Contractors, orchard growers and solar-park keepers have banks too steep for a ride-on machine and too long for a hand trimmer. They need a remote-controlled tracked slope mower, bought from a dealer's catalogue, so that the operator can stand clear of the bank. It must cut thick growth, pass under solar tables and low branches, and travel on a small trailer. It works outdoors in dust, light rain and wet grass. A lost radio signal or a press of the stop button must halt the tracks and the cutter.

The buyers' yards have 24 V chargers, which must fit the machine's supply. The maker is a small welding shop. It cannot pay for press tools or moulds, and it has one assembly bay.

| Need | Target or limit |
|---|---|
| Cutting width | 800 mm |
| Cutting height, set by remote | 30 to 150 mm |
| Slope for short spells, on any heading | 50° |
| Slope for a working day | 25° |
| Speed on the level | at least 3.5 km/h |
| Mowing at full load without a stop, up to 25° | at least 1.5 h |
| Length x width x height | at most 1,250 x 1,300 x 700 mm |
| Mass ready to work | at most 300 kg |
| Blade tip speed | at most 96 m/s |
| Cutter at rest after a stop (ISO 5395) | within 5 s |
| Electrical system | 24 V |
| Volume | 600 a year |
| Works cost | about €4,500 |

## Design

**What the bank asks**

The 50° bank sizes the drives. I carry 245 kg as the machine's mass, but its pieces add up to about 264 kg without fuel, so I size the drives for that. With a tenth of the normal load as track drag, the pull is 264 × 9.81 × (sin 50° + 0.1 cos 50°) = 2,150 N. Half of that on a sprocket of 105 mm pitch radius is 113 N m a side. The 25° day asks 70 N m.

Next comes the source of power. By my estimate, thick growth and the machine's own drives ask 8.5 kW, which is 36 N m at 2,250 rpm. A battery for 1.5 h of that holds 12.7 kWh. At about €250 a kWh it would take some €3,200 of the €4,500, and at 7 kg a kWh it weighs about 90 kg, which brings the machine close to 300 kg. So a bought 608 cc petrol engine turns the cutter and a 1.5 kW generator, and electric motors drive the tracks. Two 12 V, 20 Ah lead batteries in series carry the peaks at 24 V.

**Engine, deck and hull in one low space**

The engine could stand on the hull and drive a moving deck by belt. That belt would have to follow at least 120 mm of height change. I put a vertical-shaft engine on the deck instead, with the rotor straight on its 25.4 mm crankshaft, so the whole pack rises together. A separate spindle would let the engine run faster, but it adds a bearing housing and a second belt drive. On the crankshaft, 96 m/s at 400 mm radius allows 2,290 rpm; I govern to 2,250, which gives 94 m/s.

The hull is open between the hood and the tank. At the highest cut the engine's fan ring comes up to 555 mm, level with the hull's top. A closed hood would have to stand higher.

The deck is 816 mm over its straight sides, in a hull 822 mm clear. Its ends are arched, and each rubber skirt hangs 73 mm beyond the blade circle. The flaps are slit 58 mm deep, so they cannot fold into the blades.

**Tracks**

A sprocket at idler height would put its gearbox where the deck is. I raise the sprocket to 330 mm, which makes the track triangular and leaves 8 mm between the gearboxes and the deck at the top cut.

Each side has a 1,200 W motor with 3.8 N m at 3,000 rpm and a size 63 worm box of 30:1. The worm passes about 70 %, so 3.8 × 30 × 0.7 = 80 N m continuous, with 120 N m at peak. A planetary box would waste less, but the worm box costs less and turns the motor along the hull. It may creep backwards, so a 4 N m spring brake sits on the motor.

The sprocket overhangs. A turned aluminium carrier spaces the worm box off the side plate and brings the middle of a 6205 bearing within 59 mm of the track's middle. Taking twice the peak pull to cover track tension, 2 × 1,143 N × 58.5 mm on the 23.9 mm circlip groove beside the bearing gives at most 100 MPa in bending. The groove's notch may triple that to 300 MPa, against some 450 MPa of fatigue strength in 42CrMo4, which must be bought quenched and tempered.

The idlers stand 740 mm apart with two rollers between them on each side. All eight wheels have the same hub, the same axle and a pair of 6204 bearings. They are sand-cast iron, since a pattern is cheap tooling. The sprocket is ductile iron, cast the same way with 2° of draft.

**Lifting the power pack**

About 84 kg hangs from four bell cranks, with arms of 82 and 195 mm. A cross shaft at the rear pivots would run through the crankcase, so each side has its own tie bar and actuator. Potentiometers let the relay board keep the two in step.

At the lowest cut the actuator slopes and has a lever of only 42 mm on the short arm, and the load hangs 126 mm out. Each actuator then needs 412 N × 126 / 42 = 1,240 N of its 3,000 N. A travel of 68 mm moves the cut from 10 to 180 mm.

**Rotor**

Two swing blades give way when they meet a stone. Each weighs about 0.63 kg with its centre some 290 mm out, so it pulls 0.63 × 0.29 × 236² = 10 kN. Two 6 mm carriers hold the M12 pivot bolt in double shear at about 67 MPa on the thread's core. The blades are 42CrMo4, hardened to 45 HRC and ground.

**What a welding shop makes well**

At 600 a year, laser-cut and folded sheet needs no tools of its own. The side plates are 4 mm S355. Beams, deck and linkage are mostly S235 from 3 to 10 mm, and the covers and tank are 2 mm DC01. Tabs in slots place the deck's ears and the actuator brackets for welding. Tubes are sawn, and axles, sleeves and hubs turned from bar. Engine, motors, gearboxes, actuators, tracks and all electrics but the relay board are bought.

The tank holds 7.5 litres. Its shoulders lie over the worm boxes and its floor falls to a sump.

**Wiring, assembly and service**

The electrics sit behind a bulkhead, and their cables leave through M25 glands. Generator, starter and ignition leads and the fuel hose hang in loops with 95 to 140 mm more than the lowest cut takes. The stop button opens the supply of all coils: the contactor drops, the brakes close, the lift loses power and the ignition is earthed.

The hull is welded and coated first. Wheels, lift, track drives and tank follow. The finished deck is raised from below and pinned at four ears, then come tracks, electrics, cover and hood. For a new belt, the rotor comes off its shaft and a hatch with five M6 bolts opens under the pulleys.

**Check against the brief**

- Cutting width: met; the blade corners sweep 2 × √(399² + 30²) = 800 mm. Blades 1 mm shorter would miss it by 2 mm.
- Cutting height: met, 10 to 180 mm. Below 30 mm the skirts trail on the ground.
- Slope of 50°: torque not shown. 113 of 120 N m, for seconds at a time, since the motors then draw some 170 A, leaves 6 % on an assumed drag and worm efficiency. Both have to be measured with a full tank and in turns, and stronger motors fitted if they fall short. At the highest cut I put the centre of mass 300 mm up and 440 mm behind the front idlers, so it tips at about 56° nose down, and at about 60° across the slope (510 / 300). Nose up it is missed: I estimate tipping at 52° with the deck lowest, 47° at a 108 mm cut and 45° at the highest. The steepest banks must be climbed backwards or mown across. A longer track would cure this but scrub more in turns. As one wrong turn could tip the machine, the tracks must reach further back; how far has to be worked out for the highest cut, with a margin over 50°, and tilt-tested. Grip is to be tested, since 50° asks a coefficient of 1.2, and so is the engine's oil supply at that tilt.
- Slope of 25° all day: met on torque, 70 of 80 N m. The generator alone sustains only about 2 km/h at rated torque; faster climbing draws on the batteries.
- Speed: met, 100 rpm × 660 mm = 4.0 km/h.
- Mowing time: met by estimate. At 4 l/h the tank lasts 1.9 h, or 1.7 h with the 8 % that may stay behind across 30°. Across 50° about 29 % stays behind.
- Size: met, 1,109 mm long with the deck lowest and foremost, 1,170 wide, 588 high. The longer tracks must keep within 1,250 mm.
- Mass: met by estimate, at about 264 kg and 6 kg of fuel; to be weighed. Fuel, longer tracks and the cutter's brake may together add 16 kg at most, since the peak torque carries 264 × 120 / 113 = 280 kg up 50°.
- Tip speed: met at 2,250 rpm, 94 m/s, but a usual governor lets the unloaded engine run some 5 % faster, past 2,290 rpm. So 2,250 must be the unloaded speed, checked on each machine, and the power left under load worked out.
- Cutter at rest within 5 s: missed, about 8 s by estimate. There is no blade brake, which saves cost and height. This must be solved before the machine can claim the standard. It needs a spring-applied brake on the crankshaft that closes when the coils lose their supply; its torque, heat and height have to be worked out.
- 24 V supply: met, for chargers of up to 7.5 A; the buyers must be asked whether theirs keep to that and fit the sockets. The starter alone takes 12 V from the lower battery, and an equaliser evens the pair out.
- Stop button and lost signal: the drives stop at once by design, the cutter only after its run-down; to be tested. Dust and rain: to be tested. So is thick growth, which by estimate takes, with the machine's own drives, all of the engine's 36 N m.
- Volume: the processes suit 600 a year without press tools or permanent moulds. Whether one bay can assemble two to three machines a day is to be tested.
- Works cost: not costed; the parts and hours have to be priced against the €4,500. Petrol power, worm boxes, the direct rotor, shared wheel parts and folded sheet serve it.

Two more points remain. Across 50° the deck may hang 4 mm downhill in a 3 mm gap; a bevel on its top edges leads it back between the plates as it rises. A stump that stalls the tracks in reverse at the lowest cut may load each actuator with some 5,300 N, and one of them with more if it stands off the middle. Each holds 4,500 N, so the deck may be forced down. Four steel stops, hooked over the sill tubes and welded, catch the tie bars about 3 mm below the lowest cut. On the level, at worst one side takes the whole push of both tracks, 2,290 N, and its actuator holds nothing: (2,290 × 152 + 412 × 122) / 66.5 = 6,000 N on that side's two stops. If one stop takes it all, the tie bar's 4 mm edge bears on 10 mm of steel with 150 MPa. The stop stands 22 mm beside the crank's plane and so twists the crank, to some 250 MPa by estimate; the cranks are therefore S355. Backing down a 50° bank, the 180 kg that do not hang from the cranks push too, with 180 × 9.81 × sin 50° = 1,350 N. That makes (3,640 × 152 + 265 × 122) / 66.5 = 8,800 N, or 220 MPa on the tie bar's edge and some 370 MPa in the crank. S355 yields at 355 MPa, so a crank may bend there. Before release the stops must catch both cheeks of the tie bar, or the cranks must be thicker. Running into a stump at speed hits harder, and is to be tested.

**Not yet in the model that follows**

- Holding up its release: the cutter's run-down, tipping nose up, and the cranks' strength on their stops.

design.py (build123d, millimetres) builds the pieces and their assembly, and ends with product, the parts list, where each made piece names the folder of its shop programs. Its other words: bodies: what moves as one, the first standing still; joins: how the copies of a body hold; joints: a tree, each at 0 in the pose drawn; loops: pins that close a linkage; couples: gears, screws, belts and cables; rolls: how it runs on the floor; cables: drawn only; order: each copy with the way it comes from, and how far; show: about six seconds of the product at work; along: threaded on before the wire is fixed; yearly: how many are made in a year; spec: the ratings, loads, sizes and flows of such a product; drives: what moves each axis. Part 1 of 4:

FILE: design.py
"""Remote-controlled tracked slope mower, 800 mm cut. x runs to the rear, y to the right, z up."""
import math

from build123d import *


SIDES = (-1, 1)  # left, right
ENDS = (-1, 1)  # front, rear
UP = (Align.CENTER, Align.CENTER, Align.MIN)
DOWN = (Align.CENTER, Align.CENTER, Align.MAX)
CLEAR = {4: 4.5, 5: 5.5, 6: 6.6, 8: 9, 10: 11, 12: 13.5}  # clearance holes
PITCH = {4: 0.7, 5: 0.8, 6: 1, 8: 1.25, 10: 1.5, 12: 1.75}
TIGHT, SHAFT_TIGHT = 0.02, 0.01  # interference of a bearing in its housing, and on its shaft (k5)
SKIN, LIGHT, PLATE, HEAVY = 2, 3, 4, 6  # sheet gauges; each is bent on a radius of its thickness

# Hull
HALF = 415  # to the outside of a side plate
INNER = HALF - PLATE
NOSE, TAIL, TOP = -535, 535, 555
CHIN_Z, KEEL_Z, FLOOR_Z = 255, 128, 305
KEEL_FRONT, KEEL_REAR = -345, 405
BIG_WINDOW = [(-493, 345, 6), (-493, 412, 6), (-398, 478, 330), (-291, 507, 6), (-274, 446, 55), (-216, 432, 5), (-216, 310, 5), (-462, 310, 5), (-472, 335, 18)]
EYE_X, EYE_Z, EYE_R, EYE_DEEP, EYE_BAR = 104, 514, 289, 47, 34  # the pair of small windows
TIE_DOWN, TIE_DOWN_D = (-467, 275), 14
RAIL_FRONT, RAIL_REAR, RAIL_W = -155, 368, 22
CROSS, CROSS_Z, CROSS_X = 30, 290, (-498, 391)
CROSS_SLIT = 22  # the leg of the corner slit through which the front tube is welded; as wide as the plate is thick
SILL_FRONT, SILL_REAR, SILL_TOP, SILL_W, SILL_H, SILL_HOLE, TUBE_WALL = CROSS_X[0] + CROSS / 2, 160, 309, 20, 50, 20.5, 2
SILL_Z = SILL_TOP - SILL_H / 2
GROMMET_AT, GROMMET_HOLE = (-467, 299), 9  # where a lamp's lead leaves the sill
BRACE_FOOT, BRACE_SLOPE, BRACE_H = 55, 32, 30  # carries the sill on to the bulkhead, over the track drive
TAB_W, TAB_PLAY, BRACKET_FOOT = 20, 0.4, 33  # tabs stand in laser-cut slots for welding

# Hood
HOOD_R, HOOD_SLOPE, HOOD_CREST, HOOD_LIP = 615, 35, -168, 23
HOOD_REAR = RAIL_FRONT - 2
HOOD_HALF = INNER - 0.3
HOOD_KNEE = HOOD_CREST - HOOD_R * math.tan(math.radians(HOOD_SLOPE / 2))
HOOD_BROW = TOP - (HOOD_KNEE - NOSE) * math.tan(math.radians(HOOD_SLOPE))
HOOD_LINE = [(HOOD_REAR, TOP - HOOD_LIP), (HOOD_REAR, TOP), (HOOD_KNEE, TOP, HOOD_R - SKIN), (NOSE, HOOD_BROW), (NOSE, CHIN_Z)]
HOOD_LAP = 15  # from this far above the brow, the skin lies on the side plates
LAP_LINE = [(HOOD_REAR - 3 * SKIN, TOP), HOOD_LINE[2], (NOSE + HOOD_LAP * math.cos(math.radians(HOOD_SLOPE)), HOOD_BROW + HOOD_LAP * math.sin(math.radians(HOOD_SLOPE)))]
HOOD_BOLT_IN = 13
HOOD_BOLTS = [(HOOD_CREST - (HOOD_R - HOOD_BOLT_IN) * math.sin(math.radians(a)), TOP - HOOD_R + (HOOD_R - HOOD_BOLT_IN) * math.cos(math.radians(a))) for a in (2, 16, 30)] + [(NOSE + HOOD_BOLT_IN, z) for z in (399, 320)]
HOOD_VENTS, VENT_SLOT, VENT_PITCH = [(5, 13), (9.5, 23), (14, 13)], (36, 5), 12  # rows: degrees from the crest, slots
RIB_W, RIB_FOOT = 24, 309
LAMP_Y, LAMP_Z, LAMP_SCREWS, LAMP_GLAND = 288, 342, (76, 64), 16

# Rear box
COVER_FRONT, COVER_KNEE, COVER_BROW, COVER_LIP = 372, 437, 468, 25
COVER_LINE = [(TAIL, FLOOR_Z), (TAIL, COVER_BROW), (COVER_KNEE, TOP), (COVER_FRONT, TOP), (COVER_FRONT, TOP - COVER_LIP)]
COVER_SCREW_Y, COVER_SCREW_Z, LIP_SCREW_Z = 372, 322, 539
BULKHEAD = COVER_FRONT + SKIN
FLOOR, WALL = FLOOR_Z + SKIN, BULKHEAD + SKIN  # the inside faces of the tray
PANEL_SLOPE = math.degrees(math.atan2(TOP - COVER_BROW, TAIL - COVER_KNEE))
PANEL_ROW = 69  # down the slope
METER_Y, METER_CUT, ROCKER_Y, ROCKER_CUT = -48, (54, 28), 45, (14, 30)
BUTTON_Y, BUTTON_HOLE = [123 + 67 * k for k in range(4)], 22.2  # stop, red lamp, green lamp, power
FAN_AT, FAN_PITCH, FAN_HOLE, FAN_T, FILTER_T = (451, 396), 82.5, 86, 25, 3  # 92 mm fan
SOCKET_AT, SOCKET_CUT, SOCKET_PITCH = (413, 526), (23, 21), 40
DRAIN_AT, DRAIN_D = (518, 398), 6
GLAND_D, GLAND_PITCH, INNER_GLAND, OUTER_GLAND = 25, 48, (205, 338), (378, 372)  # M25 x 1.5; y and z of the lower one of each pair
# Each gland's sides, its pair, and its place in the pair
GLAND_AT = {"Motor gland": (SIDES, INNER_GLAND, 1), "Hall gland": (SIDES, OUTER_GLAND, 0), "Loom gland": (SIDES, OUTER_GLAND, 1), "Generator gland": ([1], INNER_GLAND, 0), "Engine gland": ([-1], INNER_GLAND, 0)}
# The holes of each gland's insert: outward, up (down on the left), across
INSERTS = {"Motor gland": [(0, 0, 16)], "Hall gland": [(0, 0, 10)], "Loom gland": [(-3.5, 0, 8), (4.5, 0, 5)], "Generator gland": [(0, 0, 12)], "Engine gland": [(-4.5, 2, 7), (4.5, 2, 7), (0, -5.5, 3)]}
LOOM_Y, LOOM_Z, LOOM_CLIPS = INNER - 9, (536, 546), (110, 205)  # Hall and lift cables inside the top rail

# Electrics in the box
BATTERY, BATTERY_X = (77, 181, 167), 416.5  # 12 V 20 Ah block
STRAP_X, STRAP_W, STRAP_BOLT_Y = 436, 34, 197
PAD_T, PAD_SQUEEZED = 3, 2.5
DRIVER_AT, DRIVER_SCREWS = (464, -292), (106, 140)
CONTACTOR_AT, SOLENOID_AT, STARTER_FUSE_AT, FUSE_AT, BOARD_FUSE_AT, FOOT_PITCH = (494, -140), (494, -25), (494, 68), (509, 162), (477, 162), 70
RECTIFIER_AT, RECEIVER_AT, EQUALISER_AT, EAR_PITCH = (280, 490), (-280, 500), (-280, 430), 90  # y, z on the bulkhead
ANTENNA_AT, SMA, SMA_PITCH, SMA_HOLE = (512, -195), 6.35, 0.706, 6.5  # it hangs from the floor, which is its ground plane; SMA connector, 1/4-36 UNS
BOARD_AT, BOARD, BOARD_SCREWS, BOARD_HOLE, STANDOFF = (466, 295), (116, 160, 1.6), (104, 148), 4.3, 20
# The board's sockets, from its middle: plug-in terminals of 5.08 along the front edge, JST XH along the rear and the right one
POWER_SOCKETS = {name: (-48, y) for name, y in (("left lift", -55), ("right lift", -25), ("supply", 10), ("power button", 26), ("left charge", 42), ("right charge", 58))}
SMALL_SOCKETS = {name: (50, -60 + 11 * k) for k, name in enumerate(("left fan", "left lamp", "contactor", "meter", "lamp switch", "solenoid", "stop button", "red lamp", "green lamp", "ignition", "right lamp", "right fan"))}
SIGNAL_SOCKETS = {name: (x, 72) for name, x in (("receiver", -24), ("left position", -4), ("right position", 12))}

# Tank: 7.5 litres. Its shoulders lie over the worm boxes, and its floor falls to a sump in the middle
TANK_FRONT, TANK_BACK, TANK_TOP, TANK_HALF = 314, 370, 551, 356
BELLY_X, BELLY_Z, SHOULDER_Y, SHOULDER_Z, SUMP_HALF, SUMP_Z = 296, 520, 240, 440, 25, 310
TANK_LINE = [(TANK_BACK, TANK_TOP), (TANK_FRONT, TANK_TOP), (BELLY_X, BELLY_Z), (BELLY_X, SUMP_Z)]
SUMP_LINE = [(-TANK_HALF, SHOULDER_Z), (-SHOULDER_Y, SHOULDER_Z), (-SUMP_HALF, SUMP_Z), (SUMP_HALF, SUMP_Z), (SHOULDER_Y, SHOULDER_Z), (TANK_HALF, SHOULDER_Z)]
TANK_BOLT_Y, TANK_EAR_Z, TANK_BOLT_PITCH, TANK_EAR, TANK_EAR_EDGE = 375, 486, 48, (50, 72), 12
NECK_AT, NECK_SPIGOT, NECK_THREAD, NECK_THREAD_L, NECK_H, CAP_D = (340, -328), 36, 42, 12, 32, 60
OUTLET_X, OUTLET_D, OUTLET_SPIGOT, OUTLET_L, OUTLET_THREAD = (BELLY_X + TANK_BACK) / 2, 24, 21, 10, (16, 1.5)  # M16 x 1.5 for a standard fuel tap
TAP_DROP, TAP_BARB, HOSE_BORE = 16, (14, 32), 8  # the barb's axis under the outlet, its root and tip

# Running gear
TRACK_Y, TRACK_W, TRACK_PITCH, TRACK_LINKS = 510, 150, 60, 37
CARCASS, LUG_H, HORN_H, HORN_GAP = 12, 12, 28, 27
BEAM_X, BEAM_TOP, BEAM_BOTTOM, BEAM_W = -4, 136, 71, 74
BEAM_REACH = 378  # from the beam's middle to the end of its top
BEAM_IN = TRACK_Y - BEAM_W / 2
IDLER_R, ROLLER_R, WHEEL_W = 75, 65, 24
IDLER_Z, ROLLER_Z = LUG_H + CARCASS + IDLER_R, LUG_H + CARCASS + ROLLER_R
IDLER_REACH, ROLLER_REACH = 370, 112
IDLER_SLOT, WHEEL_SLOT_W, ROLLER_SLOT, IDLER_GAP = (300, 377), 29, 142, 236
HUB_R, HUB_HALF, WHEEL_BEARING, AXLE_COLLAR = 30, 24, (20, 47, 14), (26, 8)  # 6204
AXLE_L, AXLE_TAP = BEAM_W - 2 * PLATE - 2, 25  # short, so that its bolts clamp the spacers
AXLE_SPACER = (20.2, 28, BEAM_W / 2 - PLATE - AXLE_COLLAR[1] / 2 - WHEEL_BEARING[2] - 0.3)  # 0.3 a side to slide into the coated beam, whose inner wall is welded on gauge blocks
GUSSET_X, END_GUSSET_X, GUSSET_TOP, GUSSET_FOOT, GUSSET_TIP, END_GUSSET_T = (-112, 94), (-318, 360), 298, 57, 12, 10
LUG_REACH, STUD_OUT, STUD_L, BRACKET_REACH, BRACKET_H = 272, 17, 110, 28, 28

# Track drives
SPROCKET_X, SPROCKET_Z, TEETH, SPROCKET_TURN = 240, 330, 11, -3
ROOT_R, TIP_R, RIM_W, WEB_W, SPROCKET_HUB = 96, 106, 22, 14, (48, 43, 12)  # hub: across, inward, outward
CORD = TEETH * TRACK_PITCH / (2 * math.pi) - ROOT_R  # the steel cords' depth in the carcass
# Size 63 worm box: bore 25, spigot 80, M8 on a 95 circle
WORM_Y, WORM_FACE, WORM_C, WORM_BOLTS, WORM_SPIGOT, WORM_SLEEVE, WORM_FLANGE, WORM_RATIO = 300, 52, 63, 95, 80, 56, 95, 30
MOTOR_BOLTS, MOTOR_L, BRAKE_L = 90, 120, 30
MOTOR_BOX, HALL_GLAND = (60, 40, 42), (70, 30, 89)  # where the power cable and the Hall lead enter: up, across, from the flange
CARRIER_D, CARRIER_L, CARRIER_NOSE = 115, INNER - WORM_Y - WORM_FACE, (72, 112)
DRIVE_BEARING, DRIVE_BEARING_Y = (25, 52, 15), 444  # 6205
SHAFT_D, SHAFT_COLLAR, SHAFT_IN, SHAFT_OUT = 25, 32, WORM_Y - WORM_SLEEVE + 1, TRACK_Y + SPROCKET_HUB[2] - 1
SHAFT_CLIP, CENTRE_HOLE = (23.9, 1.3, 1.2), 8  # DIN 471: groove across, groove wide, ring thick
DRIVE_KEYS, DRIVE_KEY_L = (WORM_Y, TRACK_Y - 16), 50  # their middles; DIN 6885 8 x 7
DRIVE_KEYWAY, DRIVE_KEY_SUNK = (8, 3.3), 4  # wide and deep in a hub; deep in the shaft

# Deck lift
PIVOT_X, PIVOT_Z = (-426, -46), 289
SHORT_ARM, SHORT_LEAN, LONG_ARM, LONG_DROP, CRANK_T = 82, 18, 195, 15, 10
TIE_PIN = (SHORT_ARM * math.sin(math.radians(SHORT_LEAN)), SHORT_ARM * math.cos(math.radians(SHORT_LEAN)))
EAR_PIN = (LONG_ARM * math.cos(math.radians(LONG_DROP)), -LONG_ARM * math.sin(math.radians(LONG_DROP)))
TIE_X, TIE_Z, TIE_SPAN, TIE_H = PIVOT_X[0] + TIE_PIN[0], PIVOT_Z + TIE_PIN[1], PIVOT_X[1] - PIVOT_X[0], 26
LINK_Y, SLEEVE_D, END_PLAY = 363, 16, 0.25
STOP_X, STOP_T, STOP_H, STOP_LEG = 65, 10, 15, (5, 40)  # from a pivot to under its tie pin at the lowest cut; thick; above the sill; the leg on the sill's inner face
BUSH_SEAT, BUSH_L, BUSH_TIGHT = 22, 25, 0.06  # ISO 4379 bushes
EAR_BUSH_L, EAR_FLOAT = 20, 1  # each ear floats this far either way, which takes up the widths of the welded hull and deck
SLEEVE_L, EAR_SLEEVE_L = BUSH_L + 2 * END_PLAY, EAR_BUSH_L + 2 * EAR_FLOAT
LINK_MID = LINK_Y + SLEEVE_L / 2
EAR_Y = LINK_Y + END_PLAY + CRANK_T - EAR_BUSH_L - EAR_FLOAT  # the outer face of a deck ear
ACTUATOR_X, ACTUATOR_Z, ROD_X = -34, 422, -312
CUT_LOW, CUT_NOW, CUT_HIGH = 10, 108, 180

# Deck and cutter
DECK_X, DECK_REACH, DECK_HALF, DECK_TOP, RIM_R, RIM_H = -23, 473, 405, 178, 650, 50  # each skirt hangs further from the blades than its flaps are long
GUARD = 3  # the deck's sides reach this far below the blades
DECK_LEAD, DECK_LEAD_ANGLE = 2, 20  # the bevel on their top edges: deep, and degrees to the outer face
RIM_ANGLE = math.degrees(math.asin(DECK_HALF / RIM_R))
SKIRT_T, SKIRT_H, SKIRT_ANGLE, SLIT_H, SLIT_STEP, STRIP_H = 4, 100, 37.5, 58, 10, 23
SKIRT_BOLTS, SKIRT_BOLT_Z = [6.2 * k for k in range(-5, 6)], 167
ENGINE_X, ENGINE_Z, ENGINE_BOLTS, ENGINE_PILOT = DECK_X, 232, 254, 80  # 608 cc vertical engine: four bolts on 254
PTO_D, PTO_L, PTO_KEY, PTO_THREAD = 25.4, 80, 6.35, 11.11  # 1 inch shaft, 1/4 key, 7/16-20 UNF
PTO_KEYWAY, GENERATOR_KEYWAY = (PTO_KEY, 3), (5, 2.3)
TAIL_PIPE_AT, TAIL_PIPE_D, TAIL_PIPE_END = (-257, 162), 26, 160  # from the crankshaft; it blows down into the deck
# Engine mount, belt drive and rotor
MOUNT_FRONT, MOUNT_REAR, MOUNT_HALF, MOUNT_FOOT = -168, 275, 145, 180
MOUNT_BOLTS = [(x, side * 165) for side in SIDES for x in (-130, 55, 240)]
GENERATOR_X, GENERATOR_BOLTS, GENERATOR_SHAFT = 194, (100, 160), 17
PULLEY_D, PULLEY_Z, PULLEY_RIM, PULLEY_L = (150, 80), 196, 20, 26
BELT_W, BELT_H, BELT_PITCH_H, GROOVE_ANGLE, GROOVE_H = 12.7, 10, 2.75, (38, 34), 13.75  # section SPA, ISO 4183
HATCH_R, HATCH_LAP = (85, 60), 24  # the opening under the two pulleys, and the lap of its lid
HATCH_BOLTS = [(x, side * (r + HATCH_LAP / 2)) for x, r in zip((ENGINE_X, GENERATOR_X), HATCH_R) for side in SIDES] + [(ENGINE_X - HATCH_R[0] - HATCH_LAP / 2, 0)]
HUB_Z, HUB_FLANGE, HUB_NECK, HUB_BOLTS = 140, (100, 14), 50, 76
ROTOR_BORE, PILOT_PLAY, PILOT_L, CENTRE_WASHER = 40, 0.15, 16, (13, 35, 5)  # the hub's pilot centres both carriers and their spacer
CUT_D, BLADE_PIVOT, BLADE_W, BLADE_T, BLADE_BUSH, BLADE_BEND, BLADE_CRANK, BLADE_BEVEL = 800, 190, 60, 5, 22, 15, 30, 30
BLADE_Z = HUB_Z - 1.5 * HEAVY - BLADE_T / 2  # the underside of a blade's root
BLADE_TIP = math.ceil(math.sqrt((CUT_D / 2) ** 2 - (BLADE_W / 2) ** 2)) - BLADE_PIVOT
BLADE_EDGE, BLADE_BOLT_HOLE, CENTRE_BOLT_L = 100, 12.5, 57.15  # ground length; M12; 2 1/4 inch


def rounded(corners):
    """A face with these corners, (x, y) or (x, y, radius)."""
    with BuildSketch() as face:
        Polygon(*[c[:2] for c in corners], align=None)
        for x, y, *radius in corners:
            if radius:
                fillet(face.vertices().sort_by_distance((x, y, 0))[0], radius[0])
    return face.sketch


def inset(line, depth):
    """The corners of a line, moved to its left."""
    points = [Vector(*p[:2]) for p in line]
    lefts = [Vector(a.Y - b.Y, b.X - a.X).normalized() for a, b in zip(points, points[1:])]
    return [tuple(p + (a + b) * (depth / (1 + a.dot(b))))[:2] for p, a, b in zip(points, [lefts[0], *lefts], [*lefts, lefts[-1]])]


def bent(line, t, radius=None):
    """The section of a sheet that lies left of a line; a corner may name its own inside radius."""
    near, far = [p[:2] for p in line], inset(line, t)
    for k in range(1, len(line) - 1):
        a, b, c = (Vector(*p[:2]) for p in line[k - 1:k + 2])
        inside = line[k][2] if len(line[k]) > 2 else radius or t
        left = (b - a).cross(c - b).Z > 0
        near[k], far[k] = (*near[k], inside + t * left), (*far[k], inside + t * (not left))
    return rounded(near + far[::-1])


def section(corners):
    """The half section of a round piece, (radius, z), upright for revolve."""
    return Plane.XZ * rounded(corners)


def polar(radius, degrees):
    return radius * math.cos(math.radians(degrees)), radius * math.sin(math.radians(degrees))


def grid(x, y, pitch):
    """The four corners of a rectangle of holes."""
    return [(x + i * pitch[0] / 2, y + j * pitch[1] / 2) for i in ENDS for j in SIDES]


def bolt_circle(d):
    return [polar(d / 2, 45 + 90 * k) for k in range(4)]


def on_panel(y):
    """A place in the row of switches: z stands out of the sloping panel."""
    return Location((COVER_KNEE, y, TOP), (0, PANEL_SLOPE, 0)) * Location((PANEL_ROW, 0, 0), (0, 0, 90))


# ---- Hull

def make_side_plate():
    _, brow, knee, _, _ = inset(COVER_LINE, SKIN)
    _, hood_knee, lap = inset(LAP_LINE, SKIN)
    with BuildPart() as plate:
        with BuildSketch(Plane.XZ) as flat:
            add(rounded([(NOSE, CHIN_Z, 22), (-464, CHIN_Z, 40), (-364, 236, 25), (KEEL_FRONT, 212, 25), (KEEL_FRONT, KEEL_Z), (KEEL_REAR, KEEL_Z, 4), (KEEL_REAR, 213, 4),
                         (TAIL - SKIN, FLOOR_Z), (*brow, SKIN), (*knee, SKIN), (*hood_knee, HOOD_R - SKIN), lap, LAP_LINE[-1], (NOSE, HOOD_BROW, 2 * SKIN)]))
            add(rounded(BIG_WINDOW), mode=Mode.SUBTRACT)
            with BuildSketch(mode=Mode.SUBTRACT) as eyes:
                with Locations((EYE_X, EYE_Z - EYE_DEEP + EYE_R)):
                    Circle(EYE_R)
                with Locations((EYE_X, EYE_Z)):
                    Rectangle(2 * EYE_R, 2 * EYE_DEEP, align=(Align.CENTER, Align.MAX), mode=Mode.INTERSECT)
                    Rectangle(EYE_BAR, 3 * EYE_DEEP, mode=Mode.SUBTRACT)
                fillet(eyes.vertices(), 2.5)
            for d, places in ((CLEAR[6], HOOD_BOLTS), (TIE_DOWN_D, [TIE_DOWN]), (CLEAR[10], [(x, PIVOT_Z) for x in PIVOT_X] + [(ACTUATOR_X, ACTUATOR_Z)]),
                              (CARRIER_NOSE[0] + 0.5, [(SPROCKET_X, SPROCKET_Z)]), (CLEAR[8], [(SPROCKET_X + x, SPROCKET_Z + z) for x, z in bolt_circle(WORM_BOLTS)]),
                              (FAN_HOLE, [FAN_AT]), (CLEAR[4], grid(*FAN_AT, (FAN_PITCH, FAN_PITCH)) + [(SOCKET_AT[0] + e * SOCKET_PITCH / 2, SOCKET_AT[1]) for e in ENDS])):
                with Locations(*places):
                    Circle(d / 2, mode=Mode.SUBTRACT)
            with Locations(SOCKET_AT):
                RectangleRounded(*SOCKET_CUT, 2, mode=Mode.SUBTRACT)
            with Locations((ACTUATOR_X + BRACKET_FOOT - PLATE / 2, ACTUATOR_Z)):
                Rectangle(PLATE + TAB_PLAY, TAB_W + TAB_PLAY, mode=Mode.SUBTRACT)
            with Locations((CROSS_X[0] - CROSS / 2, CROSS_Z + CROSS / 2)):
                add(bent([(CROSS - 2 * TUBE_WALL, 0), (0, 0), (0, -CROSS_SLIT)], PLATE, TUBE_WALL), mode=Mode.SUBTRACT)
        extrude(amount=PLATE / 2, both=True)
    return plate.part


def make_top_rail():
    """An angle that caps the side plate and hides the looms."""
    with BuildPart() as rail:
        extrude(Plane.YZ * bent([(0, 0), (-RAIL_W, 0), (-RAIL_W, -RAIL_W)], SKIN), amount=(RAIL_REAR - RAIL_FRONT) / 2, both=True)
    return rail.part


def box_tube(wide, high):
    with BuildSketch() as tube:
        RectangleRounded(wide, high, 2 * TUBE_WALL)
        RectangleRounded(wide - 2 * TUBE_WALL, high - 2 * TUBE_WALL, TUBE_WALL, mode=Mode.SUBTRACT)
    return tube.sketch


SILL_HOLES = [(SILL_HOLE, x, PIVOT_Z) for x in PIVOT_X] + [(TIE_DOWN_D, *TIE_DOWN), (GROMMET_HOLE, *GROMMET_AT)]


def make_sill_tube():
    """Butts on the front cross tube; the pivot sleeves pass through it."""
    with BuildPart() as tube:
        extrude(Plane.YZ.offset(SILL_FRONT) * box_tube(SILL_W, SILL_H), amount=SILL_REAR - SILL_FRONT)
        with BuildSketch(Plane.XZ):
            for d, x, z in SILL_HOLES:
                with Locations((x, z - SILL_Z)):
                    Circle(d / 2)
        extrude(amount=SILL_W, both=True, mode=Mode.SUBTRACT)
    return tube.part


BRACE_L = (BULKHEAD - BRACE_FOOT) / math.cos(math.radians(BRACE_SLOPE))


def make_sill_brace():
    """Along x from its foot; mitred to lie on the sill and against the bulkhead."""
    with BuildPart() as brace:
        extrude(Plane.YZ.offset(-BRACE_H) * box_tube(SILL_W, BRACE_H), amount=BRACE_L + 2 * BRACE_H)
        split(bisect_by=Plane.XY.rotated((0, BRACE_SLOPE, 0)))
        split(bisect_by=Plane((BRACE_L, 0, 0), z_dir=Vector(1, 0, 0).rotate(Axis.Y, BRACE_SLOPE)), keep=Keep.BOTTOM)
    return brace.part


def make_lift_stop():
    """Hooks over the sill, and catches the outer cheek of a tie bar just below the lowest cut."""
    (wide, deep), reach = STOP_LEG, SILL_W - 2 * TUBE_WALL
    with BuildPart() as stop:
        extrude(Plane.YZ * rounded([(-wide, -deep), (0, -deep), (0, 0), (reach, 0), (reach, STOP_H), (-wide, STOP_H)]), amount=STOP_T / 2, both=True)
    return stop.part


def make_cross_tube():
    with BuildPart() as tube:
        extrude(Plane.XZ * box_tube(CROSS, CROSS), amount=INNER, both=True)
    return tube.part


def beam_wall(top):
    """Either wall of a track beam: round ends, slots for the idlers and holes for the rollers."""
    with BuildSketch() as wall:
        with Locations((0, IDLER_Z)):
            SlotCenterToCenter(2 * BEAM_REACH, 2 * (IDLER_Z - BEAM_BOTTOM))
            Rectangle(2 * BEAM_REACH, top - IDLER_Z, align=(Align.CENTER, Align.MIN))
        with Locations(*[(end * sum(IDLER_SLOT) / 2, IDLER_Z) for end in ENDS]):
            SlotCenterToCenter(IDLER_SLOT[1] - IDLER_SLOT[0], CLEAR[12], mode=Mode.SUBTRACT)
        with Locations(*[(end * ROLLER_REACH, ROLLER_Z) for end in ENDS]):
            Circle(CLEAR[12] / 2, mode=Mode.SUBTRACT)
    return wall.sketch


def make_track_beam():
    """Top and outer wall, about the track's middle plane."""
    with BuildPart() as beam:
        extrude(Plane.YZ * bent([(BEAM_W / 2, BEAM_TOP - 2 * PLATE - 0.5), (BEAM_W / 2, BEAM_TOP), (HALF - TRACK_Y, BEAM_TOP)], PLATE), amount=BEAM_REACH, both=True)
        extrude(Plane.XZ.offset(-BEAM_W / 2) * beam_wall(BEAM_TOP - 2 * PLATE - 0.5), amount=PLATE)
        with BuildSketch(Plane.XY.offset(BEAM_TOP)):
            with Locations(*[(end * ROLLER_REACH, 0) for end in ENDS]):
                SlotOverall(ROLLER_SLOT, WHEEL_SLOT_W)
            with Locations(*[(end * BEAM_REACH, 0) for end in ENDS]):
                SlotOverall(2 * (BEAM_REACH - IDLER_GAP), WHEEL_SLOT_W)
        extrude(amount=-PLATE, mode=Mode.SUBTRACT)
    return beam.part


def make_beam_wall():
    with BuildPart() as wall:
        extrude(Plane.XZ * beam_wall(BEAM_TOP - PLATE), amount=PLATE / 2, both=True)
    return wall.part


def make_gusset():
    high = GUSSET_TOP - BEAM_TOP
    with BuildPart() as gusset:
        extrude(Plane.YZ * rounded([(0, 0), (GUSSET_FOOT, 0), (GUSSET_TIP, high, 4), (0, high)]), amount=PLATE / 2, both=True)
    return gusset.part


def make_end_gusset():
    """Slim where the track passes it."""
    high = GUSSET_TOP - BEAM_TOP
    with BuildPart() as gusset:
        extrude(Plane.YZ * rounded([(0, 0), (GUSSET_FOOT, 0), (GUSSET_TIP, 54, 20), (GUSSET_TIP, high, 8), (0, high)]), amount=END_GUSSET_T / 2, both=True)
    return gusset.part


def make_tension_lug():
    half, out = BRACKET_H / 2 + 2, STUD_OUT + 13
    with BuildPart() as lug:
        with BuildSketch(Plane.YZ):
            add(rounded([(0, -half), (out, -half, 8), (out, half, 8), (0, half)]))
            with Locations((STUD_OUT, 0)):
                Circle(CLEAR[10] / 2, mode=Mode.SUBTRACT)
        extrude(amount=HEAVY / 2, both=True)
    return lug.part


def make_tension_bracket():
    """Lies on the beam under the axle bolt; the stud is welded to its flange."""
    with BuildPart() as bracket:
        extrude(bent([(-16, 0), (BRACKET_REACH, 0), (BRACKET_REACH, STUD_OUT + 10)], PLATE), amount=BRACKET_H / 2, both=True)
        with BuildSketch(Plane.XZ):
            Circle(CLEAR[12] / 2)
        extrude(amount=-PLATE, mode=Mode.SUBTRACT)
    return bracket.part


def make_actuator_bracket():
    """Carries the inner end of an actuator's rear pin; its foot is welded to the side plate, and its tab shows there."""
    with BuildPart() as bracket:
        extrude(bent([(-16, -PLATE), (BRACKET_FOOT, -PLATE), (BRACKET_FOOT, INNER - LINK_Y)], PLATE), amount=20, both=True)
        with Locations((BRACKET_FOOT - PLATE / 2, HALF - PLATE / 2 - LINK_Y)):
            Box(PLATE, PLATE, TAB_W)
        with BuildSketch(Plane.XZ):
            Circle(CLEAR[10] / 2)
        extrude(amount=PLATE, mode=Mode.SUBTRACT)
    return bracket.part


# ---- Rear box, hood and tank

FLOOR_STUDS = grid(*DRIVER_AT, DRIVER_SCREWS) + [(x, y + side * FOOT_PITCH / 2) for x, y in (CONTACTOR_AT, SOLENOID_AT, STARTER_FUSE_AT, FUSE_AT, BOARD_FUSE_AT) for side in SIDES]
BOARD_HOLES = grid(*BOARD_AT, BOARD_SCREWS)
STRAP_BOLTS = [(STRAP_X, side * STRAP_BOLT_Y) for side in SIDES]
WALL_STUDS = [(y + side * EAR_PITCH / 2, z) for y, z in (RECTIFIER_AT, RECEIVER_AT, EQUALISER_AT) for side in SIDES]
TANK_BOLTS = [(side * TANK_BOLT_Y, TANK_EAR_Z + end * TANK_BOLT_PITCH / 2) for side in SIDES for end in ENDS]
LIP_SCREWS = [(side * COVER_SCREW_Y, LIP_SCREW_Z) for side in SIDES]
TAIL_SCREWS = [(k * COVER_SCREW_Y, COVER_SCREW_Z) for k in (-1, 0, 1)]
GLANDS = {name: [(side * y, z + upper * GLAND_PITCH) for side in sides] for name, (sides, (y, z), upper) in GLAND_AT.items()}
GLAND_HOLES = sum(GLANDS.values(), [])


def make_box_tray():
    floor = [(CLEAR[4], FLOOR_STUDS + BOARD_HOLES), (CLEAR[6], STRAP_BOLTS), (DRAIN_D, [(DRAIN_AT[0], side * DRAIN_AT[1]) for side in SIDES]), (SMA_HOLE, [ANTENNA_AT])]
    wall = [(CLEAR[4], WALL_STUDS), (CLEAR[5], LIP_SCREWS), (CLEAR[6], TANK_BOLTS), (GLAND_D + 0.5, GLAND_HOLES)]
    with BuildPart() as tray:
        extrude(Plane.XZ * bent([(BULKHEAD, TOP - 6), (BULKHEAD, FLOOR_Z), (TAIL - SKIN, FLOOR_Z), (TAIL - SKIN, FLOOR_Z + 32)], SKIN), amount=INNER, both=True)
        for plane, holes in ((Plane.XY.offset(FLOOR_Z), floor), (Plane.YZ.offset(BULKHEAD), wall), (Plane.YZ.offset(TAIL - 2 * SKIN), [(CLEAR[5], TAIL_SCREWS)])):
            with BuildSketch(plane):
                for d, places in holes:
                    with Locations(*places):
                        Circle(d / 2)
            extrude(amount=SKIN, mode=Mode.SUBTRACT)
    return tray.part


def make_rear_cover():
    with BuildPart() as cover:
        extrude(Plane.XZ * bent(COVER_LINE, SKIN), amount=HALF, both=True)
        with Locations(*[(COVER_FRONT, side * HALF, TOP) for side in SIDES]):
            Box(4 * SKIN + 2, 2 * PLATE + 2, 3 * COVER_LIP, mode=Mode.SUBTRACT)  # the lip goes between the side plates
        for x, places in ((COVER_FRONT, LIP_SCREWS), (TAIL - SKIN, TAIL_SCREWS)):
            with BuildSketch(Plane.YZ.offset(x)):
                with Locations(*places):
                    Circle(CLEAR[5] / 2 + 0.5)
            extrude(amount=SKIN, mode=Mode.SUBTRACT)
        with BuildSketch(Plane(on_panel(0))):
            for y, cut in ((METER_Y, METER_CUT), (ROCKER_Y, ROCKER_CUT)):
                with Locations((y, 0)):
                    Rectangle(*cut)
            with Locations(*[(y, 0) for y in BUTTON_Y]):
                Circle(BUTTON_HOLE / 2)
        extrude(amount=2 * SKIN, both=True, mode=Mode.SUBTRACT)
    return cover.part


LAMP_HOLES = [p for side in SIDES for p in grid(side * LAMP_Y, LAMP_Z, LAMP_SCREWS)]


def make_hood():
    with BuildPart() as hood:
        extrude(Plane.XZ * bent(HOOD_LINE, SKIN), amount=HOOD_HALF, both=True)
        extrude(Plane.XZ * bent(LAP_LINE, SKIN), amount=HALF, both=True)
        with Locations(*[Location((HOOD_CREST, (k - (count - 1) / 2) * VENT_PITCH, TOP - HOOD_R), (0, -angle, 0)) * Pos(0, 0, HOOD_R) for angle, count in HOOD_VENTS for k in range(count)]):
            Box(*VENT_SLOT, 5 * SKIN, mode=Mode.SUBTRACT)
        with BuildSketch(Plane.YZ.offset(NOSE)):
            with Locations(*LAMP_HOLES):
                Circle(CLEAR[4] / 2)
            with Locations(*[(side * LAMP_Y, LAMP_Z) for side in SIDES]):
                Circle(LAMP_GLAND / 2 + 0.5)
        extrude(amount=SKIN, mode=Mode.SUBTRACT)
    return hood.part


def make_hood_rib():
    _, _, knee, brow, _ = inset(HOOD_LINE, SKIN)
    with BuildPart() as rib:
        with BuildSketch(Plane.XZ):
            add(bent([(HOOD_CREST + 4, TOP - SKIN), (*knee, HOOD_R - SKIN - RIB_W), brow, (NOSE + SKIN, RIB_FOOT)], RIB_W, 2))
            with Locations(*HOOD_BOLTS):
                Circle(6 / 2, mode=Mode.SUBTRACT)  # M6
        extrude(amount=HEAVY / 2, both=True)
    return rib.part


def tank_wall(top):
    """The outline of the front and the back wall, which follows the floor's underside."""
    left, *folds, right = SUMP_LINE
    return Plane.YZ * rounded([left, *[(y, z, SKIN * (1 + (z == SUMP_Z))) for y, z in folds], right, (TANK_HALF, top), (-TANK_HALF, top)])


def make_tank_front():
    """Top and front wall."""
    with BuildPart() as shell:
        extrude(Plane.XZ * bent(TANK_LINE, SKIN), amount=TANK_HALF, both=True)
        extrude(tank_wall(TANK_TOP), amount=TANK_BACK, dir=(1, 0, 0), mode=Mode.INTERSECT)
        with Locations((*NECK_AT, TANK_TOP)):
            Cylinder(NECK_SPIGOT / 2 + 0.2, SKIN, align=DOWN, mode=Mode.SUBTRACT)
    return shell.part


def make_tank_back():
    with BuildPart() as wall:
        extrude(tank_wall(TANK_TOP - SKIN), amount=SKIN, dir=(-1, 0, 0))
    return wall.part


def make_tank_floor():
    with BuildPart() as floor:
        extrude(Plane.YZ * bent(SUMP_LINE, SKIN), amount=(TANK_BACK - BELLY_X) / 2 - SKIN, both=True)
        with Locations((0, 0, SUMP_Z)):
            Cylinder(OUTLET_SPIGOT / 2 + 0.2, SKIN, align=UP, mode=Mode.SUBTRACT)
    return floor.part


def make_tank_end():
    with BuildPart() as end:
        extrude(Plane.XZ * rounded([TANK_LINE[0], *[(x, z, 2 * SKIN) for x, z in TANK_LINE[1:3]], (BELLY_X, SHOULDER_Z), (TANK_BACK, SHOULDER_Z)]), amount=SKIN / 2, both=True)
    return end.part


def make_tank_ear():
    """Lap welded to the tank's back, and bolted to the bulkhead."""
    with BuildPart() as ear:
        with BuildSketch(Plane.YZ):
            with Locations((TANK_EAR_EDGE - TANK_EAR[0] / 2, 0)):
                RectangleRounded(*TANK_EAR, 6)
            with GridLocations(0, TANK_BOLT_PITCH, 1, 2):
                Circle(8 / 2, mode=Mode.SUBTRACT)
        extrude(amount=PLATE)
    return ear.part


def make_filler_neck():
    bore, r, relief = NECK_SPIGOT / 2 - 2, NECK_THREAD / 2, NECK_H - NECK_THREAD_L
    with BuildPart() as neck:  # M42 x 2, over a relief
        revolve(section([(bore, -SKIN), (NECK_SPIGOT / 2, -SKIN), (NECK_SPIGOT / 2, 0), (r + 1, 0), (r + 1, relief - 4), (r - 1.5, relief - 4), (r - 1.5, relief), (r, relief),
                         (r, NECK_H - 1.5), (r - 1.5, NECK_H), (bore, NECK_H)]))
    return neck.part


def make_tank_outlet():
    """A tapped boss, flush with the sump's floor, so that water drains out with the tap."""
    bore, r = OUTLET_THREAD[0] / 2, OUTLET_D / 2
    with BuildPart() as boss:
        revolve(section([(bore, -SKIN), (OUTLET_SPIGOT / 2, -SKIN), (OUTLET_SPIGOT / 2, 0), (r, 0), (r, OUTLET_L - 0.5), (r - 0.5, OUTLET_L), (bore, OUTLET_L)]))
    return boss.part


def make_battery_strap():
    """A hat over both batteries, with a lip that keeps them against the bulkhead."""
    leg, high, foot, lip = BATTERY[1] + 0.5, BATTERY[2] + PAD_SQUEEZED, STRAP_BOLT_Y + 10, BATTERY_X + BATTERY[0] / 2 + 0.5 - STRAP_X
    with BuildPart() as strap:
        extrude(Plane.YZ * bent([(-foot, 0), (-leg, 0), (-leg, high), (leg, high), (leg, 0), (foot, 0)], SKIN), amount=STRAP_W / 2, both=True)
        extrude(Plane.XZ * bent([(0, high), (lip, high), (lip, high - 24)], SKIN), amount=leg - 12, both=True)
        with Locations(*[(0, side * STRAP_BOLT_Y, 0) for side in SIDES]):
            Cylinder(CLEAR[6] / 2, SKIN, align=UP, mode=Mode.SUBTRACT)
    return strap.part


def make_relay_board():
    with BuildPart() as board:
        with BuildSketch():
            Rectangle(*BOARD[:2])
            with Locations(*grid(0, 0, BOARD_SCREWS)):
                Circle(BOARD_HOLE / 2, mode=Mode.SUBTRACT)
        extrude(amount=BOARD[2])
    return board.part


# ---- Running gear and track drives

WHEEL_CLIP, DRIVE_CLIP = (49.5, 1.85, 1.75), (55, 2.15, 2)  # DIN 472: groove across, groove wide, ring thick
CLIP_Z = AXLE_COLLAR[1] / 2 + WHEEL_BEARING[2]


def wheel_section(radius):
    """Tread, dished web and hub with its bore and circlip groove, above the middle plane."""
    bore, half = (WHEEL_BEARING[1] - TIGHT) / 2, WHEEL_W / 2
    groove, wide, _ = WHEEL_CLIP
    return [(radius, half - 1.5), (radius - 1.5, half), (radius - 7, half), (radius - 10, 3.5, 3), (HUB_R + 1, 3.5, 4), (HUB_R, HUB_HALF), (bore + 0.5, HUB_HALF), (bore, HUB_HALF - 0.5),
            (bore, CLIP_Z + wide), (groove / 2, CLIP_Z + wide), (groove / 2, CLIP_Z), (bore, CLIP_Z)]


def mirrored(half):
    return half + [(r, -z, *more) for r, z, *more in reversed(half)]


def make_idler():
    with BuildPart() as wheel:
        revolve(section(mirrored(wheel_section(IDLER_R))))
    return wheel.part


def make_roller():
    with BuildPart() as wheel:
        revolve(section(mirrored(wheel_section(ROLLER_R))))
    return wheel.part


def make_axle():
    seat, (collar, wide) = (WHEEL_BEARING[0] + SHAFT_TIGHT) / 2, AXLE_COLLAR
    with BuildPart() as axle:
        revolve(section(mirrored([(collar / 2, wide / 2), (seat, wide / 2), (seat, AXLE_L / 2 - 0.5), (seat - 0.5, AXLE_L / 2), (12 / 2, AXLE_L / 2), (12 / 2, AXLE_L / 2 - AXLE_TAP), (10.2 / 2, AXLE_L / 2 - AXLE_TAP)])))
    return axle.part


def make_axle_spacer():
    """Its chamfer leads the wheel in between the beam's walls."""
    bore, outside, length = AXLE_SPACER
    with BuildPart() as spacer:
        Cylinder(outside / 2, length, align=UP)
        chamfer(spacer.edges().group_by(Axis.Z)[-1], 1)
        Hole(bore / 2)
    return spacer.part


def keyway(d, wide, deep):
    """A bore with its keyway, toward +x."""
    with BuildSketch() as bore:
        Circle(d / 2)
        Rectangle(d / 2 + deep, wide, align=(Align.MIN, Align.CENTER))
    return bore.sketch


def sprocket_blank():
    """The sprocket without its bore: rim and teeth, sunk web, four windows and hub, all with 2 degrees of draft."""
    hub, inward, outward = SPROCKET_HUB
    with BuildPart() as blank:
        with BuildSketch() as outline:
            Circle(ROOT_R)
            with PolarLocations(0, TEETH):
                Polygon((ROOT_R - 4, -14), (TIP_R, -7), (TIP_R, 7), (ROOT_R - 4, 14), align=None)
        extrude(amount=RIM_W / 2, taper=2, both=True)
        for side in SIDES:
            revolve(section([(hub / 2 + 0.5, side * WEB_W / 2, 3), (ROOT_R - 14, side * WEB_W / 2, 2), (ROOT_R - 12.5, side * (RIM_W / 2 + 1)), (hub / 2, side * (RIM_W / 2 + 1))]), mode=Mode.SUBTRACT)
        with BuildSketch() as windows:
            Circle(72)
            Circle(hub / 2 + 6, mode=Mode.SUBTRACT)
            Rectangle(200, 30, mode=Mode.SUBTRACT)
            Rectangle(30, 200, mode=Mode.SUBTRACT)
            fillet(windows.vertices(), 7)
        extrude(amount=RIM_W / 2, taper=-2, both=True, mode=Mode.SUBTRACT)
        revolve(section([(0, -inward), (hub / 2 - 1, -inward), (hub / 2 + 0.1, -RIM_W / 2), (hub / 2 + 0.1, RIM_W / 2), (hub / 2, outward), (0, outward)]))
    return blank.part


def make_sprocket():
    with BuildPart() as sprocket:
        add(sprocket_blank())
        extrude(keyway(SHAFT_D, *DRIVE_KEYWAY), amount=SPROCKET_HUB[1], both=True, mode=Mode.SUBTRACT)
    return sprocket.part


SHAFT_TAP = 22


def make_drive_shaft():
    """z is the distance from the machine's middle plane. Its bearing locates it; the inner end floats in the worm box's hollow output."""
    seat, slip, collar = (SHAFT_D + SHAFT_TIGHT) / 2, (SHAFT_D - TIGHT) / 2, SHAFT_COLLAR / 2
    shoulder, hub = DRIVE_BEARING_Y + DRIVE_BEARING[2], TRACK_Y - SPROCKET_HUB[1]
    (groove, wide, _), tap = SHAFT_CLIP, SHAFT_OUT - SHAFT_TAP
    with BuildPart() as shaft:
        revolve(section([(0, SHAFT_IN), (slip - 1, SHAFT_IN), (slip, SHAFT_IN + 1), (slip, DRIVE_BEARING_Y - 3), (seat, DRIVE_BEARING_Y - 2), (seat, DRIVE_BEARING_Y - wide),
                         (groove / 2, DRIVE_BEARING_Y - wide), (groove / 2, DRIVE_BEARING_Y), (seat, DRIVE_BEARING_Y), (seat, shoulder), (collar, shoulder),
                         (collar, hub), (slip, hub), (slip, SHAFT_OUT - 1), (slip - 1, SHAFT_OUT), (0, SHAFT_OUT)]))
        revolve(section([(0, SHAFT_IN), (CENTRE_HOLE / 2, SHAFT_IN), (0, SHAFT_IN + CENTRE_HOLE / 2 / math.tan(math.radians(30)))]), mode=Mode.SUBTRACT)
        revolve(section([(0, SHAFT_OUT), (5, SHAFT_OUT), (5, tap), (4.25, tap), (4.25, tap - 5), (0, tap - 7.55)]), mode=Mode.SUBTRACT)  # M10
        with BuildSketch(Plane.YZ.offset(SHAFT_D / 2 - DRIVE_KEY_SUNK)):
            with Locations(*[(0, z) for z in DRIVE_KEYS]):
                SlotOverall(DRIVE_KEY_L, DRIVE_KEYWAY[0], rotation=90)
        extrude(amount=5, mode=Mode.SUBTRACT)
    return shaft.part


def make_shaft_washer():
    with BuildPart() as washer:
        Cylinder(SHAFT_COLLAR / 2, HEAVY, align=UP)
        Hole(CLEAR[10] / 2)
    return washer.part


CARRIER_SEAT = DRIVE_BEARING_Y - WORM_Y - WORM_FACE  # from the worm box's face to the bearing's shoulder


def make_drive_carrier():
    """Spaces the worm box off the side plate and holds a bearing close to the sprocket."""
    nose, length = CARRIER_NOSE
    seat, clip, (groove, wide, _) = (DRIVE_BEARING[1] - TIGHT) / 2, CARRIER_SEAT + DRIVE_BEARING[2], DRIVE_CLIP
    with BuildPart() as carrier:
        revolve(section([(22.5, 5), (WORM_SPIGOT / 2 + 0.02, 5), (WORM_SPIGOT / 2 + 0.02, 0.5), (WORM_SPIGOT / 2 + 0.52, 0), (CARRIER_D / 2 - 1, 0), (CARRIER_D / 2, 1), (CARRIER_D / 2, CARRIER_L - 1), (CARRIER_D / 2 - 1, CARRIER_L),
                         (nose / 2, CARRIER_L), (nose / 2, length - 1), (nose / 2 - 1, length), (seat + 0.5, length), (seat, length - 0.5), (seat, clip + wide), (groove / 2, clip + wide), (groove / 2, clip),
                         (seat, clip), (seat, CARRIER_SEAT), (22.5, CARRIER_SEAT)]))
        with Locations(*bolt_circle(WORM_BOLTS)):
            Cylinder(CLEAR[8] / 2, CARRIER_L, align=UP, mode=Mode.SUBTRACT)
    return carrier.part


# ---- Deck lift

def make_crank():
    def beside(point, angle, r):
        x, z = polar(r, angle)
        return point[0] + x, point[1] + z

    up, down = 90 - SHORT_LEAN, -LONG_DROP
    with BuildPart() as crank:
        with BuildSketch(Plane.XZ):
            for pin, angle in ((TIE_PIN, up), (EAR_PIN, down)):
                SlotCenterPoint((pin[0] / 2, pin[1] / 2), pin, 34)
            Circle(21)
            Polygon((0, 0), beside((0, 0), down + 90, 17), beside(polar(110, down), down + 90, 17), (42, 22), beside(polar(50, up), up - 90, 17), align=None)  # web between the arms
            with Locations((0, 0), TIE_PIN, EAR_PIN):
                Circle(BUSH_SEAT / 2, mode=Mode.SUBTRACT)
        extrude(amount=CRANK_T / 2, both=True)
    return crank.part


def make_bush(length):  # bought
    bore, seat = SLEEVE_D / 2, (BUSH_SEAT + BUSH_TIGHT) / 2
    with BuildPart() as bush:
        revolve(section([(bore, 0), (seat - 0.5, 0), (seat, 0.5), (seat, length - 0.5), (seat - 0.5, length), (bore, length)]))
    return bush.part


SLEEVE_R, SLEEVE_BORE = SLEEVE_D / 2 - 0.04, 10.5


def plain_sleeve(length):
    with BuildPart() as sleeve:
        revolve(section([(SLEEVE_BORE / 2, 0), (SLEEVE_R - 0.4, 0), (SLEEVE_R, 0.4), (SLEEVE_R, length - 0.4), (SLEEVE_R - 0.4, length), (SLEEVE_BORE / 2, length)]))
    return sleeve.part


def make_link_sleeve():
    return plain_sleeve(SLEEVE_L)


def make_ear_sleeve():
    return plain_sleeve(EAR_SLEEVE_L)


def make_pivot_sleeve():
    """Its thick end passes through the sill and seats on the side plate."""
    length = INNER - LINK_Y
    with BuildPart() as sleeve:
        revolve(section([(SLEEVE_BORE / 2, 0), (SLEEVE_R - 0.4, 0), (SLEEVE_R, 0.4), (SLEEVE_R, SLEEVE_L), (10, SLEEVE_L), (10, length - 0.5), (9.5, length), (SLEEVE_BORE / 2, length)]))
    return sleeve.part


ROD_PIN = (ROD_X - TIE_X, ACTUATOR_Z - TIE_Z)


def make_tie_bar_cheek():
    x, z = ROD_PIN
    with BuildPart() as cheek:
        with BuildSketch(Plane.XZ):
            with Locations((TIE_SPAN / 2, 0)):
                RectangleRounded(TIE_SPAN + 30, TIE_H, 8)
            add(rounded([(x - 32, 0), (x + 18, 0), (x + 18, z + 15, 14), (x - 13, z + 15, 14)]))
            with Locations((0, 0), (TIE_SPAN, 0), ROD_PIN):
                Circle(SLEEVE_BORE / 2, mode=Mode.SUBTRACT)
        extrude(amount=PLATE / 2, both=True)
    return cheek.part


def make_tie_bar_web():
    with BuildPart() as web:
        Box(TIE_SPAN - 70, SLEEVE_L, PLATE)
    return web.part


# ---- Deck and cutter

def hatch_outline(more):
    """Round both pulleys, this much wider than the opening."""
    (x1, x2), (r1, r2) = (ENGINE_X, GENERATOR_X), (r + more for r in HATCH_R)
    run, rise = polar(1, math.degrees(math.acos((r1 - r2) / (x2 - x1))))
    with BuildSketch() as outline:
        with BuildLine():
            front = ThreePointArc((x1 + r1 * run, r1 * rise), (x1 - r1, 0), (x1 + r1 * run, -r1 * rise))
            rear = ThreePointArc((x2 + r2 * run, -r2 * rise), (x2 + r2, 0), (x2 + r2 * run, r2 * rise))
            Line(front @ 1, rear @ 0)
            Line(rear @ 1, front @ 0)
        make_face()
    return outline.sketch


EAR_X = [x + EAR_PIN[0] for x in PIVOT_X]


def make_deck_top():
    centre = DECK_REACH - RIM_R
    with BuildPart() as top:
        with BuildSketch():
            Rectangle(2 * DECK_REACH, 2 * DECK_HALF)
            for end in ENDS:
                with Locations((end * centre, 0)):
                    Circle(RIM_R - HEAVY, mode=Mode.INTERSECT)
            for d, places in ((CLEAR[8], MOUNT_BOLTS), (CLEAR[6], HATCH_BOLTS), (TAIL_PIPE_D + 8, [(ENGINE_X + TAIL_PIPE_AT[0], TAIL_PIPE_AT[1])])):
                with Locations(*[(x - DECK_X, y) for x, y in places]):
                    Circle(d / 2, mode=Mode.SUBTRACT)
            with Locations(*[(x - DECK_X, side * (EAR_Y - HEAVY / 2)) for x in EAR_X for side in SIDES]):
                Rectangle(TAB_W + TAB_PLAY, HEAVY + TAB_PLAY, mode=Mode.SUBTRACT)
        extrude(amount=-PLATE)
        extrude(Pos(-DECK_X, 0) * hatch_outline(0), amount=PLATE, both=True, mode=Mode.SUBTRACT)
    return top.part

def make_belt_hatch():
    """With the rotor drawn off its shaft, the belt is changed through this lid."""
    with BuildPart() as hatch:
        extrude(hatch_outline(HATCH_LAP), amount=LIGHT, dir=(0, 0, -1))
        for d, places in ((HUB_NECK + 8, [(ENGINE_X, 0)]), (CLEAR[6], HATCH_BOLTS)):
            with Locations(*places):
                Hole(d / 2)
    return hatch.part


def deck_side_blank():
    reach, low = DECK_REACH - RIM_R + polar(RIM_R, RIM_ANGLE)[0] + 4, CUT_NOW - GUARD - DECK_TOP
    with BuildPart() as blank:
        extrude(Plane.XZ * rounded([(-reach, 0), (-reach, low, 25), (reach, low, 25), (reach, 0)]), amount=LIGHT / 2, both=True)
    return blank.part


def make_deck_side():
    """Across a slope the deck hangs downhill; as it rises from a low cut, the bevel leads it in between the side plates."""
    face, run = LIGHT / 2, DECK_LEAD / math.tan(math.radians(DECK_LEAD_ANGLE))
    with BuildPart() as side:
        add(deck_side_blank())
        extrude(Plane.YZ * rounded([(face - DECK_LEAD, 0), (face, -run), (face, 0)]), amount=DECK_REACH, both=True, mode=Mode.SUBTRACT)
    return side.part


def arch(radius, t, high, angle):
    """A rolled strip that hangs from z = 0, about the centre of its curve."""
    with BuildPart() as strip:
        revolve(Rot(0, 0, -angle) * section([(radius, 0), (radius, -high), (radius + t, -high), (radius + t, 0)]), revolution_arc=2 * angle)
    return strip.part


def round_rim(angle, radius, z):
    """A place on an arch, with z standing out of it."""
    return Rot(0, 0, angle) * Location((radius, 0, z), (0, 90, 0))


def make_deck_rim():
    with BuildPart() as rim:
        add(arch(RIM_R - HEAVY, HEAVY, RIM_H, RIM_ANGLE))
        with Locations(*[round_rim(a, RIM_R, SKIRT_BOLT_Z - DECK_TOP) for a in SKIRT_BOLTS]):
            Cylinder(6 / 2, 20, mode=Mode.SUBTRACT)  # M6
    return rim.part


def make_skirt():
    with BuildPart() as skirt:
        add(arch(RIM_R, SKIRT_T, SKIRT_H, SKIRT_ANGLE))
        with Locations(*[round_rim(a, RIM_R, SKIRT_BOLT_Z - DECK_TOP) for a in SKIRT_BOLTS]):
            Cylinder(8 / 2, 20, mode=Mode.SUBTRACT)
        with BuildSketch(*[Plane(round_rim(k * SLIT_STEP, RIM_R, -SKIRT_H)) for k in range(-3, 4)]):
            Polygon((0, -4.5), (0, 4.5), (-SLIT_H, 1), (-SLIT_H, -1), align=None)
        extrude(amount=10, both=True, mode=Mode.SUBTRACT)
    return skirt.part


def make_skirt_strip():
    with BuildPart() as strip:
        add(arch(RIM_R + SKIRT_T, SKIN, STRIP_H, SKIRT_ANGLE))
        with Locations(*[round_rim(a, RIM_R + SKIRT_T, SKIRT_BOLT_Z - DECK_TOP) for a in SKIRT_BOLTS]):
            Cylinder(7.5 / 2, 20, mode=Mode.SUBTRACT)
    return strip.part


EAR_H = PIVOT_Z + EAR_PIN[1] - DECK_TOP


def make_deck_ear():
    with BuildPart() as ear:
        with BuildSketch(Plane.XZ):
            add(rounded([(-20, -EAR_H), (20, -EAR_H), (14, 16, 14), (-14, 16, 14)]))
            with Locations((0, -EAR_H - PLATE / 2)):
                Rectangle(TAB_W, PLATE)
            Circle(CLEAR[10] / 2, mode=Mode.SUBTRACT)
        extrude(amount=HEAVY / 2, both=True)
    return ear.part


GENERATOR_HOLES = grid(GENERATOR_X, 0, GENERATOR_BOLTS)


def make_engine_mount():
    """A hat that carries engine and generator, and guards the belt under it."""
    leg, high = MOUNT_HALF - PLATE, ENGINE_Z - DECK_TOP - PLATE
    with BuildPart() as mount:
        hat = bent([(-MOUNT_FOOT, 0), (-leg, 0), (-leg, high), (leg, high), (leg, 0), (MOUNT_FOOT, 0)], PLATE)
        extrude(Plane.YZ.offset(MOUNT_FRONT + 2 * PLATE + 1) * hat, amount=MOUNT_REAR - MOUNT_FRONT - 4 * PLATE - 2)
        extrude(Plane.XZ * bent([(MOUNT_FRONT + PLATE, 3), (MOUNT_FRONT + PLATE, high), (MOUNT_REAR - PLATE, high), (MOUNT_REAR - PLATE, 3)], PLATE), amount=leg - 2 * PLATE, both=True)
        with BuildSketch():
            for d, places in ((CLEAR[8], MOUNT_BOLTS + GENERATOR_HOLES), (ENGINE_PILOT + 0.6, [(ENGINE_X, 0)]), (CLEAR[10], [(ENGINE_X + x, y) for x, y in bolt_circle(ENGINE_BOLTS)])):
                with Locations(*places):
                    Circle(d / 2)
            with Locations((GENERATOR_X, 0)):
                SlotOverall(60, 30)
        extrude(amount=high + PLATE, mode=Mode.SUBTRACT)
    return mount.part


def pulley_section(d, angle, boss):
    top, mid = d / 2 + BELT_PITCH_H, PULLEY_RIM / 2
    floor = BELT_W / 2 - GROOVE_H * math.tan(math.radians(angle / 2))
    return [(0, 0), (top - 0.5, 0), (top, 0.5), (top, mid - BELT_W / 2), (top - GROOVE_H, mid - floor), (top - GROOVE_H, mid + floor), (top, mid + BELT_W / 2),
            (top, PULLEY_RIM - 0.5), (top - 0.5, PULLEY_RIM), (boss / 2, PULLEY_RIM), (boss / 2, PULLEY_L), (0, PULLEY_L)]


def make_engine_pulley():
    with BuildPart() as pulley:
        revolve(section(pulley_section(PULLEY_D[0], GROOVE_ANGLE[0], HUB_NECK)))
        extrude(keyway(PTO_D, *PTO_KEYWAY), amount=PULLEY_L, mode=Mode.SUBTRACT)
    return pulley.part
